Subject: Front bezel for our 1U router

We build a small modular router, one rack unit high. We need a plastic front bezel to cover its bare sheet-metal front and show the power and activity lights. Counting spares, that is 100,000 a year. It is fitted once and stays for years, indoors at 0 to 40 °C, after storage at -25 to 70 °C.

The chassis front is already tooled: 343 x 43.9 mm, 1 mm sheet. Heights are from its lower edge. On a line 27.6 mm up are a 6.3 mm hole and a 6.3 x 9 mm slot, 204 mm apart and centred on the width. Six slots of 13 x 3.5 mm, 48 mm apart and also centred, each have one long edge on that line. From the left they lie below, above, above, below, below and above it. Two green LEDs shine forward, 101 and 120 mm from the left and 11.5 mm up, through 7 x 4.5 mm openings. They sit 2 mm behind the front of the sheet. Elsewhere you have 10 mm behind it.

The bezel should match the chassis outline to 0.5 mm and stay within the 44.45 mm rack pitch, since neighbours sit directly above and below. At each end about 50 mm is free. Please keep it under 18 mm deep in front of the chassis and under 100 g.

It must go on by hand, one way up only, with less than 80 N, and sit without rattle. It must stay on under a 50 N pull at the middle of the face. Yet one hand must be able to take it off from the front with less than 40 N, without tools, while the router runs.

We want a blue face with a silver-grey area for logo and legends, which change between models without a new mould. The face must be closed, for wiping. Each light must show only its own LED. Plastics entering the chassis must be V-1 or better.

We mould, press sheet metal, machine, paint and assemble, and buy in castings, rubber, print, cable and electronics.

**Design reasoning**

## Stay on at 50 N, come off at 40 N

The two pull limits seem to conflict, but they need not act at the same place. A pull at the middle is shared by fixings on both sides of it. A pull at one end can peel them off in turn. So the bezel should be strong at the middle and open from its ends, which are also the only sides a hand can reach in a rack.

The other cases are light. Weight is about 0.8 N. Heat matters more: over 50 K, plastic between the two locating points grows by up to 204 x 0.00007 x 50 = 0.7 mm.

## Choosing the layout

| Question | Options | Choice and reason |
|---|---|---|
| Fixing | Screws; latches with release buttons; latches that cam out | Cam-out latches. The chassis has no threads for screws, and neighbours cover buttons on the top or bottom. |
| Depth, limit 18 mm | 12, 15 or 18 mm | 15 mm. See the latch sums below. |
| Forming the hooks | Slides in the mould; steel reaching through the front | Through the front. It avoids moving steel at six hooks, and the label hides the openings. |
| Legends | Print on the shell; film in a recess | Film. It closes the openings and changes with the model. |
| Lights | Open holes; light guides | Guides. Through its 7 mm opening, an LED spreads 14 x 3.5 / 2 = 24.5 mm to each side by the time it reaches the label. The other window is only 19 mm away. |

## Six hooks that pull the rim home

Each latch is an arm on the back of the recess floor, 10 mm wide and 10.7 mm long to the hook's crest. It tapers from 1.5 mm at the root to 1 mm at the neck. Three hooks face up and three down, as the slots require, so their side forces balance.

The hook bends its arm 1 mm on the way in. For a plain 1.5 mm arm the strain would be 1.5 x 1.5 x 1 / 10.7² = 2.0%. The taper and the give of the floor lower that to an estimated 1.1%. A bezel 12 mm deep would leave a 7.7 mm arm and 3.8% by the same sum. At 18 mm the arm would be 13.7 mm long and have less than half the side force. So the depth is 15 mm.

The entry ramp is 18 degrees. With a mean thickness of 1.25 mm and a modulus of 2400 MPa, an arm pushes sideways with 2400 x 10 x 1.25³ / (4 x 10.7³) = 9.6 N. At friction 0.2 the ramp turns that into 5.4 N of push, or about 32 N for six. The ramp steepens as the arm bends, so a fuller estimate is 46 N.

The catch face slopes too, at 72 degrees from the way in. At full bend the hook turns about 8 degrees. At friction 0.2, a pull must then reach 3.8 times the arm's side force to free a hook, against 2.0 times for a 60 degree face. A square face would lock and need a release.

The slope also removes rattle. At home each arm stays bent by 0.4 mm, so it wedges the rim against the chassis. This takes up 0.4 / tan 72° = 0.13 mm, so the hooks stay sprung on sheet down to 0.87 mm.

## Finding the holes, right way up

Two cross-shaped pins of 6.2 mm enter the 6.3 mm hole and the slot. They reach 8 mm behind the chassis face and the hooks 5.6 mm, so the tapered pins lead by 2.4 mm. The 9 mm slot gives a centred pin 1.4 mm each way, twice the growth worked out above. An inverted bezel would put the pins 11.3 mm too low, so it cannot go on.

## A grip where the rack is open

Each end wall has a notch 25 mm wide and 8 mm deep, open to the rim. A fingertip pulls on its front edge. A web about 11 mm in closes the pocket off from the hollow. The notch and web lie in the direction of draw.

## A recess that hides the tooling

The recess is 3 mm deep. The mould openings are about 12 x 2.5 mm and together span heights of 25.8 to 29.4 mm. With 2 mm of film beyond them on each side and 0.3 mm of edge room, the strip becomes 8.2 mm high. Round the lights it widens to 24.2 mm. At the left it narrows to a 3 mm tail.

The walls and floor are 2.5 mm thick, and the bands above and below the recess are hollow. Filled solid to the recess floor, the bezel would weigh about 343 x 43.9 x 12 x 0.00118 = 213 g. Five cross ribs stiffen the front. They are about 1.45 mm thick at the back of the bands, 58% of the wall, to limit sink marks.

## Two lights kept apart

Each guide is 5.2 x 3 mm and runs from 0.5 mm before its LED to 0.2 mm behind the label. The window is 3.7 x 2 mm, so the guide still covers it when the label lies at the end of its play. The bar that joins the guides sits 9.5 mm above their line, so light that strays through it must turn two corners to reach the wrong window.

## Materials and processes at 100,000 a year

| Piece | Material | Process | What it asks of the shape |
|---|---|---|---|
| Shell | PC-ABS V0, blue | Injection moulding, two plates, no slides | Parting at the rear rim; 3 degrees of draft on grained faces and where steel shuts on steel, 0.6 on smooth ones, such as the ends |
| Light pipe | PC V0, smoke tint | Injection moulding, polished two-plate tool | Parting at the back of the bar; gate on the bar's edge, away from the optical ends |
| Overlay | Clear PC film, 0.25 mm, velvet face | Printed, cut on a steel-rule die | Flat, rounded corners, no holes |
| Backing | Silver opaque PET tape, 0.1 mm, adhesive on both sides | Cut on a steel-rule die | Same outline, two windows |

The film is bought in printed and the tape plain, both on the roll. There are no screws, springs or other bought parts.

## Assembly

1. Lay the shell face down and drop the light pipe over its two pegs.
2. Heat-stake the pegs. Each has 4.3 mm standing proud, which forms a 5 mm dome.
3. Laminate the overlay to the backing.
4. Turn the shell over, wipe the recess and roll the label down from its wide part outward.

## Check against the brief

- **Outline:** 343 x 43.9 mm overall as drawn, inside the 44.45 mm pitch. The 0.5 mm match is to be tested on first mouldings. The recess floor runs flush to both end faces, because a groove 0.8 mm deep there would miss the match by itself. The end faces have no grain. At the front edge of the finger notches, the draft for grain would set the face back 8 x tan 3° = 0.42 mm, which leaves little for moulding tolerance; that of the smooth face takes only 8 x tan 0.6° = 0.08 mm and leaves 0.42 mm. Heat can use up most of that: a change of 20 K moves the end farther from the round hole by up to 273.5 x 0.00007 x 20 = 0.38 mm. The length tolerance must be worked out with this before the mould is cut.
- **Depth:** met, 15 mm in front (limit 18) and 8 mm behind (limit 10).
- **Mass:** met, 84 g (limit 100). Front and skirt give (343 x 43.9 x 2.5 + 774 x 2.5 x 12.5) x 0.00118 = 73 g; ribs, steps, latches, light pipe and label make up the rest.
- **One way up, no tools:** met. The bezel carries no wiring, so it can come off while the router runs.
- **Push on under 80 N:** to be tested; estimated at 46 N, or 62 N at high friction.
- **50 N at the middle:** to be tested. I estimate 75 N when new, but only 52 N with loose slots, aged arms and low friction. That margin is thin, and it doesn't count the softer plastic at 40 °C. The hold must be worked out there too and, if it falls below 50 N, the two middle arms made stiffer.
- **Off with under 40 N:** to be tested; estimated at 20 N by the left end and 23 N by the right, up to 33 N at high friction.
- **No rattle:** to be tested after hot storage and long use, which relax the arms. As drawn, the hooks are sprung on 1 mm sheet. On sheet under 0.87 mm there may be play, so chassis must be measured before the mould is cut.
- **Closed face, changeable print:** met; the film is unbroken.
- **Each light its own:** to be tested with both LEDs.
- **V-1 or better:** to be confirmed. Shell and light pipe are V0 grades, but a rating holds only down to a stated thickness, and the hook tips are 0.65 mm. The grade must be rated V-1 or better at that thickness, or the tips made thicker.

I accept two trade-offs. The hooks sit above the middle, so a 50 N pull may open the lower seam by up to 0.7 mm. The ends release easily, so the bezel is no handle for the router. One more point stays open. At the corners of the arm roots, removal may strain the plastic by 1.9%, or 2.3% at high friction, while handbooks allow PC-ABS only about 1.5% for repeated bending. Those corners need a larger radius before release, and repeated removal needs a test.

design.py (build123d, millimetres) builds the pieces and their assembly, and ends with product, the parts list, where each made piece names the folder of its shop programs. Its other words: bodies: what moves as one, the first standing still; joins: how the copies of a body hold; order: each copy with the way it comes from, and how far; show: about six seconds of the product at work; stands: false if it is held, hung or bolted down; mounted: what a wall, door or bench holds; set: formed after fitting; part_of: the larger machine; limbs: a latch, tab or flap that bends as part of its piece; yearly: how many are made in a year; spec: the ratings, loads, sizes and flows of such a product; tools: tool points with their payload.

FILE: design.py
from math import atan, degrees, radians, tan

from build123d import *

# The pieces lie face up: x from the middle, y from the lower edge, z forward from the chassis front.

# Shell
LENGTH, HEIGHT = 343, 43.9  # under the 44.45 of one rack unit (EIA-310)
DEPTH, WALL = 15, 2.5
GRAIN_DRAFT = 3  # for the bands' fine etched grain, which is drawn smooth; the end faces have none
DRAFT, SHUT_DRAFT = 0.6, 3  # on smooth faces, and where steel shuts on steel
LONG_EDGE_R, EDGE_R = 2, 0.7
INSIDE_R, ROOT_R = 1, 0.5

# Recess, sized at its floor
RECESS_DEPTH, FLOOR_R = 3, 0.2
STEP_ANGLE, STEP_R = 34, 7
TAIL_LOW, TAIL_HIGH = 15.5, 18.5  # narrow tail at the left
FIELD_LOW, FIELD_HIGH = 7.5, 31.7  # wide field with the windows
STRIP_LOW = 23.5  # long strip at the right
TAIL_END, FIELD_START, FIELD_END = -147, -91, -32
FLOOR = DEPTH - RECESS_DEPTH
FLOOR_BACK, FACE_BACK = FLOOR - WALL, DEPTH - WALL

# Overlay: an unbroken, diffusing film on an opaque adhesive backing, which is cut away at the two windows
FILM, BACKING = 0.25, 0.1
FILM_ROOM, FILM_END_ROOM, FILM_R = 0.3, 0.5, 0.5
WINDOW_L, WINDOW_W = 3.7, 2
WINDOW_X, WINDOW_Y, WINDOW_PITCH = -61, 11.5, 19
WINDOWS = [(WINDOW_X + side * WINDOW_PITCH / 2, WINDOW_Y) for side in (-1, 1)]

# Ribs and locating pins; the pins lie above the middle, so the bezel fits one way up only
RIB, RIB_HEIGHT, RIB_PITCH, RIB_COUNT = 1.5, 7.5, 44, 5
PIN_X, PIN_Y = 102, (STRIP_LOW + FIELD_HIGH) / 2
PIN_D, PIN_REACH, PIN_NOSE, PIN_TIP_D = 6.2, 8, 2.5, 4  # for a hole of 6.3 and a slot of 6.3 x 9
PIN_BLADE, PIN_FOOT_D = 1.9, 9.6
SEAT_GAP = 0.5  # the pins' feet and the webs stay off the chassis, so that the rim seats

# Finger pockets: a notch in each end wall, closed by a web, by which the bezel is pulled off
GRIP_W, GRIP_DEPTH, GRIP_R, WEB_INSET = 25, 8, 2, 12

# Latches, for slots of 13 x 3.5 in the chassis front, whose catching edges lie on the line of the pins.
# The sloped catch faces stay sprung against those edges and draw the rim onto the chassis; a pull cams them out.
CHASSIS_SHEET, LATCH_PITCH = 1, 48
LATCH_TURNS = (0, 180, 180, 0, 0, 180)  # three hooks face up and three down, so that their springs balance
ARM_W, ARM_T, ARM_NECK, ARM_ROOT_R, NECK_R = 10, 1.5, 1, 0.7, 0.3
HOOK, PRELOAD = 1, 0.4  # how far an arm is bent as its hook passes the sheet, and once it is home
HOOK_LAND, HOOK_LEAD, LEAD_ANGLE, CATCH_ANGLE = 0.4, 0.3, 18, 72  # angles from the way in
SHUT_END, SHUT_SIDE = 0.3, 0.1  # by which the opening before a hook is longer and wider than it
CATCH_Z = PRELOAD / tan(radians(CATCH_ANGLE)) - CHASSIS_SHEET
CREST_Z = CATCH_Z - HOOK / tan(radians(CATCH_ANGLE))
LATCH_TIP_Z = CREST_Z - HOOK_LAND - (HOOK + HOOK_LEAD) / tan(radians(LEAD_ANGLE))
ARM_ROOT_Z = FLOOR_BACK - ARM_ROOT_R
LATCH_SWING = round(degrees(atan(HOOK / (ARM_ROOT_Z - CREST_Z))), 1)
LATCHES = {f"latch {n + 1}": Pos((n - (len(LATCH_TURNS) - 1) / 2) * LATCH_PITCH, PIN_Y) * Rot(Z=turn)
           for n, turn in enumerate(LATCH_TURNS)}

# Light pipe and its staking pegs
GUIDE_L, GUIDE_W, GUIDE_R = 5.2, 3, 0.3  # larger than the windows by more than the overlay's play
GUIDE_ROOM, TIP_GAP = 0.25, 0.2  # in the light holes, and behind the overlay
GUIDE_REACH = 1.5  # through slots of 7 x 4.5 in the chassis front, to 0.5 before the LEDs
BAR_T, BAR_W, LEG_W, LEG_R = 1.5, 8, 6.5, 1
PEG_D, PEG_HOLE, PEG_Y, PEG_LEAD = 2.5, 2.75, 21, 0.5
HEAD_D, HEAD_H, PEG_PROUD = 5, 1.7, 4.3  # the head, and the length of peg that makes it
PEGS = [(x, PEG_Y) for x, _ in WINDOWS]
BAR_BACK = FLOOR_BACK - BAR_T


def lean(height, angle=DRAFT):
    return height * tan(radians(angle))


def recess_outline(grow):
    """The stepped outline of the recess, running out past both ends."""
    end, run = LENGTH / 2 + WALL, 1 / tan(radians(STEP_ANGLE))
    lower = [(-end, TAIL_LOW), (FIELD_START - run * (TAIL_LOW - FIELD_LOW), TAIL_LOW), (FIELD_START, FIELD_LOW),
             (FIELD_END, FIELD_LOW), (FIELD_END + run * (STRIP_LOW - FIELD_LOW), STRIP_LOW), (end, STRIP_LOW)]
    upper = [(end, FIELD_HIGH), (TAIL_END + run * (FIELD_HIGH - TAIL_HIGH), FIELD_HIGH),
             (TAIL_END, TAIL_HIGH), (-end, TAIL_HIGH)]
    with BuildSketch() as outline:
        Polygon(*lower, *upper, align=None)
        fillet(outline.vertices().filter_by_position(Axis.X, -LENGTH / 2, LENGTH / 2), STEP_R)
        offset(amount=grow, kind=Kind.INTERSECTION)
    return outline.sketch


def shell_form(inset=0, long_edge_r=LONG_EDGE_R, floor_r=FLOOR_R):
    """Two bands and the floor between them: the shell's outside or, inset by the wall, its hollow."""
    recess = recess_outline(inset - lean(FLOOR, GRAIN_DRAFT))
    with BuildPart() as form:
        with BuildSketch():
            with Locations((0, HEIGHT / 2)):
                Rectangle(LENGTH + WALL, HEIGHT - 2 * inset)
            add(recess, mode=Mode.SUBTRACT)
        extrude(amount=DEPTH - inset, taper=GRAIN_DRAFT)
        with BuildSketch():  # the floor, whose long sides lie within the bands
            with Locations((0, HEIGHT / 2)):
                Rectangle(LENGTH + 2 * WALL, HEIGHT - 2 * inset - WALL)
        extrude(amount=FLOOR - inset)
        with BuildSketch(Plane.XZ):  # trims bands and floor to one smooth, flush face at each end
            Trapezoid(LENGTH - 2 * inset, 2 * DEPTH, 90 - DRAFT, align=(Align.CENTER, Align.MIN))
        extrude(amount=2 * HEIGHT, both=True, mode=Mode.INTERSECT)
        front = form.edges().group_by(Axis.Z)[-1].sort_by(Axis.Y)
        fillet([front[0], front[-1]], long_edge_r)
        front = form.edges().group_by(Axis.Z)[-1].sort_by(Axis.Y)[1:-1]
        ends = [e for e in form.edges() if abs(e.center().X) > LENGTH / 2 - 2 * WALL and e.center().Z > EDGE_R
                and abs(e.center().Y - HEIGHT / 2) > HEIGHT / 3]  # outer corners only, not the recess's
        fillet(front + [e for e in ends if e not in front], EDGE_R)
        floor = form.faces().filter_by(Plane.XY).sort_by(Axis.Z)[1]
        fillet(floor.edges().sort_by(Axis.X)[1:-1], floor_r)
    return form.part


def rib_section(root, z_root, z_tip, angle=DRAFT):
    """A drafted blade that stands rearward."""
    tip = root - 2 * lean(z_root - z_tip, angle)
    with BuildSketch() as section:
        Polygon((-tip / 2, z_tip), (tip / 2, z_tip), (root / 2, z_root), (-root / 2, z_root), align=None)
    return section.sketch


def latch():
    """A tapered cantilever on the back of the recess floor, before its opening cuts the hook's side free."""
    root_back = -lean(FLOOR_BACK - CATCH_Z, SHUT_DRAFT) - ARM_T
    with BuildPart() as arm:
        with BuildSketch(Plane.YZ):
            Polygon((root_back, FLOOR_BACK), (-ARM_NECK, CATCH_Z),
                    (lean(CATCH_Z - LATCH_TIP_Z) - ARM_NECK, LATCH_TIP_Z), (-HOOK_LEAD, LATCH_TIP_Z),
                    (HOOK - lean(HOOK_LAND), CREST_Z - HOOK_LAND), (HOOK, CREST_Z), (0, FLOOR_BACK), align=None)
        extrude(amount=ARM_W, both=True)
        with BuildSketch(Plane.XZ):
            add(rib_section(ARM_W, FLOOR_BACK, LATCH_TIP_Z))
        extrude(amount=ARM_W, both=True, mode=Mode.INTERSECT)
    return arm.part


def latch_opening():
    """The way through the recess floor by which the mould forms a catch face; the overlay closes it."""
    side, spread = HOOK + SHUT_SIDE, lean(DEPTH - CREST_Z, SHUT_DRAFT)
    with BuildPart() as opening:
        with BuildSketch(Plane.YZ) as profile:
            Polygon((-lean(DEPTH - CATCH_Z, SHUT_DRAFT), DEPTH), (0, CATCH_Z), (HOOK, CREST_Z),
                    (side, CREST_Z), (side + spread, DEPTH), align=None)
            fillet(profile.vertices().sort_by_distance((0, CATCH_Z))[0], NECK_R)
        extrude(amount=ARM_W, both=True)
        with BuildSketch(Plane.XZ):
            add(rib_section(ARM_W + 2 * (SHUT_END + spread), DEPTH, CREST_Z, SHUT_DRAFT))
        extrude(amount=ARM_W, both=True, mode=Mode.INTERSECT)
    return opening.part


def grip_notch():
    """The mouth of a finger pocket, open to the rim: the finger pulls on its front edge."""
    with BuildPart() as notch:
        with BuildSketch(Plane.YZ) as mouth:
            Trapezoid(GRIP_W, GRIP_DEPTH, 90 - SHUT_DRAFT, align=(Align.CENTER, Align.MIN))
            fillet(mouth.vertices().group_by(Axis.Y)[-1], GRIP_R)
        extrude(amount=2 * WALL, both=True)
    return notch.part


def locating_pin():
    """A cruciform pin with a tapered nose and a flared foot, on the back of the recess floor."""
    with BuildPart() as pin:
        for plane in (Plane.XZ, Plane.YZ):
            with BuildSketch(plane):
                add(rib_section(PIN_BLADE, FLOOR_BACK, -PIN_REACH))
            extrude(amount=PIN_D, both=True)
        with BuildSketch(Plane.XZ.rotated((0, 0, 45))):
            Polygon((0, FLOOR_BACK), (0, -PIN_REACH), (PIN_TIP_D / 2, -PIN_REACH),
                    (PIN_D / 2 - lean(PIN_REACH - PIN_NOSE), PIN_NOSE - PIN_REACH),
                    (PIN_D / 2, SEAT_GAP), (PIN_FOOT_D / 2, FLOOR_BACK), align=None)
        revolve(axis=Axis.Z, mode=Mode.INTERSECT)
    return pin.part


def peg(staked):
    """A peg for the light pipe, with its domed head or, as moulded, with a lead-in."""
    with BuildPart() as stud:
        with BuildSketch(Plane.XY.offset(FLOOR_BACK)):
            Circle(PEG_D / 2)
        extrude(amount=-BAR_T if staked else -BAR_T - PEG_PROUD, taper=DRAFT)
        if staked:
            with BuildSketch(Plane.XZ):
                with BuildLine():
                    Polyline((0, BAR_BACK - HEAD_H), (0, BAR_BACK), (HEAD_D / 2, BAR_BACK))
                    TangentArc((0, BAR_BACK - HEAD_H), (HEAD_D / 2, BAR_BACK), tangent=(1, 0))
                make_face()
            revolve(axis=Axis.Z)
        else:
            chamfer(stud.edges().sort_by(Axis.Z)[0], PEG_LEAD)
    return stud.part


def make_shell(staked=True):
    outside, hollow = shell_form(), shell_form(WALL, INSIDE_R, INSIDE_R)
    with BuildPart() as shell:
        add(outside)
        with BuildPart(mode=Mode.SUBTRACT) as back:  # the hollow, less its ribs and webs
            add(hollow)
            with BuildSketch(Plane.XZ):
                with GridLocations(RIB_PITCH, 0, RIB_COUNT, 1):
                    add(rib_section(RIB, DEPTH, FACE_BACK - RIB_HEIGHT))
                with GridLocations(LENGTH - 2 * WEB_INSET, 0, 2, 1):
                    add(rib_section(RIB, DEPTH, SEAT_GAP))
            extrude(amount=-HEIGHT, mode=Mode.SUBTRACT)
            fillet(back.edges(Select.NEW), ROOT_R)
        with Locations((-LENGTH / 2, HEIGHT / 2), (LENGTH / 2, HEIGHT / 2)):
            add(grip_notch(), mode=Mode.SUBTRACT)
        with Locations(*LATCHES.values()):
            add(latch())
        fillet(shell.edges(Select.LAST).group_by(Axis.Z)[-1], ARM_ROOT_R)
        with Locations(*LATCHES.values()):
            add(latch_opening(), mode=Mode.SUBTRACT)
        with Locations((-PIN_X, PIN_Y), (PIN_X, PIN_Y)):
            add(locating_pin())
        fillet(shell.edges(Select.LAST).group_by(Axis.Z)[-1], ROOT_R)
        with Locations(*PEGS):
            add(peg(staked))
        fillet(shell.edges(Select.LAST).group_by(Axis.Z)[-1], ROOT_R)
        with BuildSketch(Plane.XY.offset(FLOOR_BACK)):  # light holes
            with Locations(*WINDOWS):
                SlotOverall(GUIDE_L + 2 * GUIDE_ROOM, GUIDE_W + 2 * GUIDE_ROOM)
        extrude(amount=WALL, taper=DRAFT, mode=Mode.SUBTRACT)
    return shell.part


def overlay_outline():
    length = LENGTH - 2 * (lean(FLOOR) + FILM_END_ROOM)
    recess = recess_outline(-FILM_ROOM)
    with BuildSketch() as outline:
        add(recess)
        Rectangle(length, 2 * HEIGHT, mode=Mode.INTERSECT)
        corners = outline.vertices().group_by(Axis.X)
        fillet(corners[0] + corners[-1], FILM_R)
    return outline.sketch


def make_overlay():
    with BuildPart() as overlay:
        add(overlay_outline())
        extrude(amount=FILM)
    return overlay.part


def make_backing():
    with BuildPart() as backing:
        with BuildSketch():
            add(overlay_outline())
            with Locations(*WINDOWS):
                SlotOverall(WINDOW_L, WINDOW_W, mode=Mode.SUBTRACT)
        extrude(amount=BACKING)
    return backing.part


def make_light_pipe():
    leg = PEG_Y - WINDOW_Y
    with BuildPart() as pipe:
        with BuildSketch(Plane.XY.offset(BAR_BACK)) as bar:  # off the guides' line, so that little light crosses
            with Locations((WINDOW_X, PEG_Y)):
                SlotCenterToCenter(WINDOW_PITCH, BAR_W)
            with Locations(*[(x, y + leg / 2) for x, y in WINDOWS]):
                SlotCenterToCenter(leg, LEG_W, rotation=90)
            fillet(bar.vertices().filter_by_position(Axis.Y, WINDOW_Y + LEG_R, PEG_Y - LEG_R), LEG_R)
            with Locations(*PEGS):
                Circle(PEG_HOLE / 2, mode=Mode.SUBTRACT)
        extrude(amount=BAR_T, taper=DRAFT)
        front = pipe.faces().sort_by(Axis.Z)[-1]
        chamfer(front.inner_wires().edges(), PEG_LEAD)  # leads the pegs in and clears their roots
        with BuildSketch(Plane.XY.offset(FLOOR_BACK)):  # tips, just behind the overlay
            with Locations(*WINDOWS):
                SlotOverall(GUIDE_L, GUIDE_W)
        extrude(amount=WALL - TIP_GAP, taper=DRAFT)
        with BuildSketch(Plane.XY.offset(BAR_BACK)):  # guides, flat toward the router's LEDs
            with Locations(*WINDOWS):
                SlotOverall(GUIDE_L, GUIDE_W)
        extrude(amount=-BAR_BACK - GUIDE_REACH, taper=DRAFT)
        fillet(pipe.edges().group_by(Axis.Z)[0], GUIDE_R)
    return pipe.part


UPRIGHT = Rot(X=90)


def latch_limb(name, place):
    """The part of a latch that bends, and the axis at its root."""
    a = (place * Pos(-ARM_W / 2 - SHUT_END, -2 * ARM_T, -PIN_REACH)).position
    b = (place * Pos(ARM_W / 2 + SHUT_END, 2 * HOOK, ARM_ROOT_Z)).position
    root = UPRIGHT * place * Pos(0, -lean(ARM_ROOT_Z - CATCH_Z, SHUT_DRAFT) - ARM_T / 2, ARM_ROOT_Z)
    return {"name": name, "of": "Shell-1", "box": [list(map(min, a, b)), list(map(max, a, b))],
            "at": root.position, "axis": -root.x_axis.direction, "range": [0, LATCH_SWING]}


if __name__ == "__main__":
    assembly = Compound(children=[
        UPRIGHT * make_shell(),  # Shell-1
        UPRIGHT * Pos(Z=FLOOR) * make_backing(),  # Backing-1
        UPRIGHT * Pos(Z=FLOOR + BACKING) * make_overlay(),  # Overlay-1
        UPRIGHT * make_light_pipe(),  # Light pipe-1
    ])

product = {
    "name": "Front bezel of a 1U router",
    "yearly": 100000,
    "pieces": {
        "Shell": {"folder": "shell", "material": "PC-ABS V0", "finish": "#326e9a matt plastic", "set": True},
        # The film's velvet face, which diffuses the lamps, is drawn smooth
        "Overlay": {"folder": "overlay", "material": "PC", "finish": "clear"},
        # Opaque double-sided tape: it holds the film, masks stray light and closes the latch openings
        "Backing": {"folder": "backing", "material": "PET", "finish": "#bcd2ea plastic"},
        # Moulded in a smoke tint, so that an unlit window looks grey
        "Light pipe": {"folder": "light_pipe", "material": "PC V0", "finish": "#6d8ba8 translucent plastic"},
    },
    "bodies": {"bezel": ["Shell-1", "Backing-1", "Overlay-1", "Light pipe-1"]},
    "joins": [["Shell-1", "Light pipe-1", "stake"],
              ["Overlay-1", "Backing-1", "glue"], ["Backing-1", "Shell-1", "glue"]],  # by the tape's own adhesive
    "limbs": [latch_limb(name, place) for name, place in LATCHES.items()],
    "order": [{"put": ["Shell-1"]},
              {"put": ["Light pipe-1"], "from": [0, 1, 0], "travel": 25},
              {"group": "label", "steps": [{"put": ["Backing-1"]}, {"put": ["Overlay-1"], "from": [0, -1, 0], "travel": 5}]},
              {"put": ["@label"], "from": [0, -1, 0], "travel": 15}],
    "show": [{"move": dict.fromkeys(LATCHES, LATCH_SWING), "seconds": 1.5},
             {"move": dict.fromkeys(LATCHES, 0), "seconds": 0.5},
             {"light": True, "seconds": 2},
             {"light": False, "seconds": 0.5},
             {"move": dict.fromkeys(LATCHES, LATCH_SWING), "seconds": 1},
             {"move": dict.fromkeys(LATCHES, 0), "seconds": 0.5}],
    "stands": False,
    "mounted": ["Shell-1"],  # by its hooks, pins and rim alone, on a chassis that isn't drawn
    "part_of": "1U router",
    "spec": {"size": [LENGTH, DEPTH + PIN_REACH, HEIGHT], "grams": 84, "watts": 0,
             "mates": [],  # no standard face: the chassis front has its maker's own sizes
             "swap": {"pull": [0, -1, 0], "grip": "Shell-1", "tools": False},
             "loads": [{"on": "Shell-1", "newtons": 50, "way": [0, -1, 0], "at": [0, -DEPTH, HEIGHT / 2]}]},
}
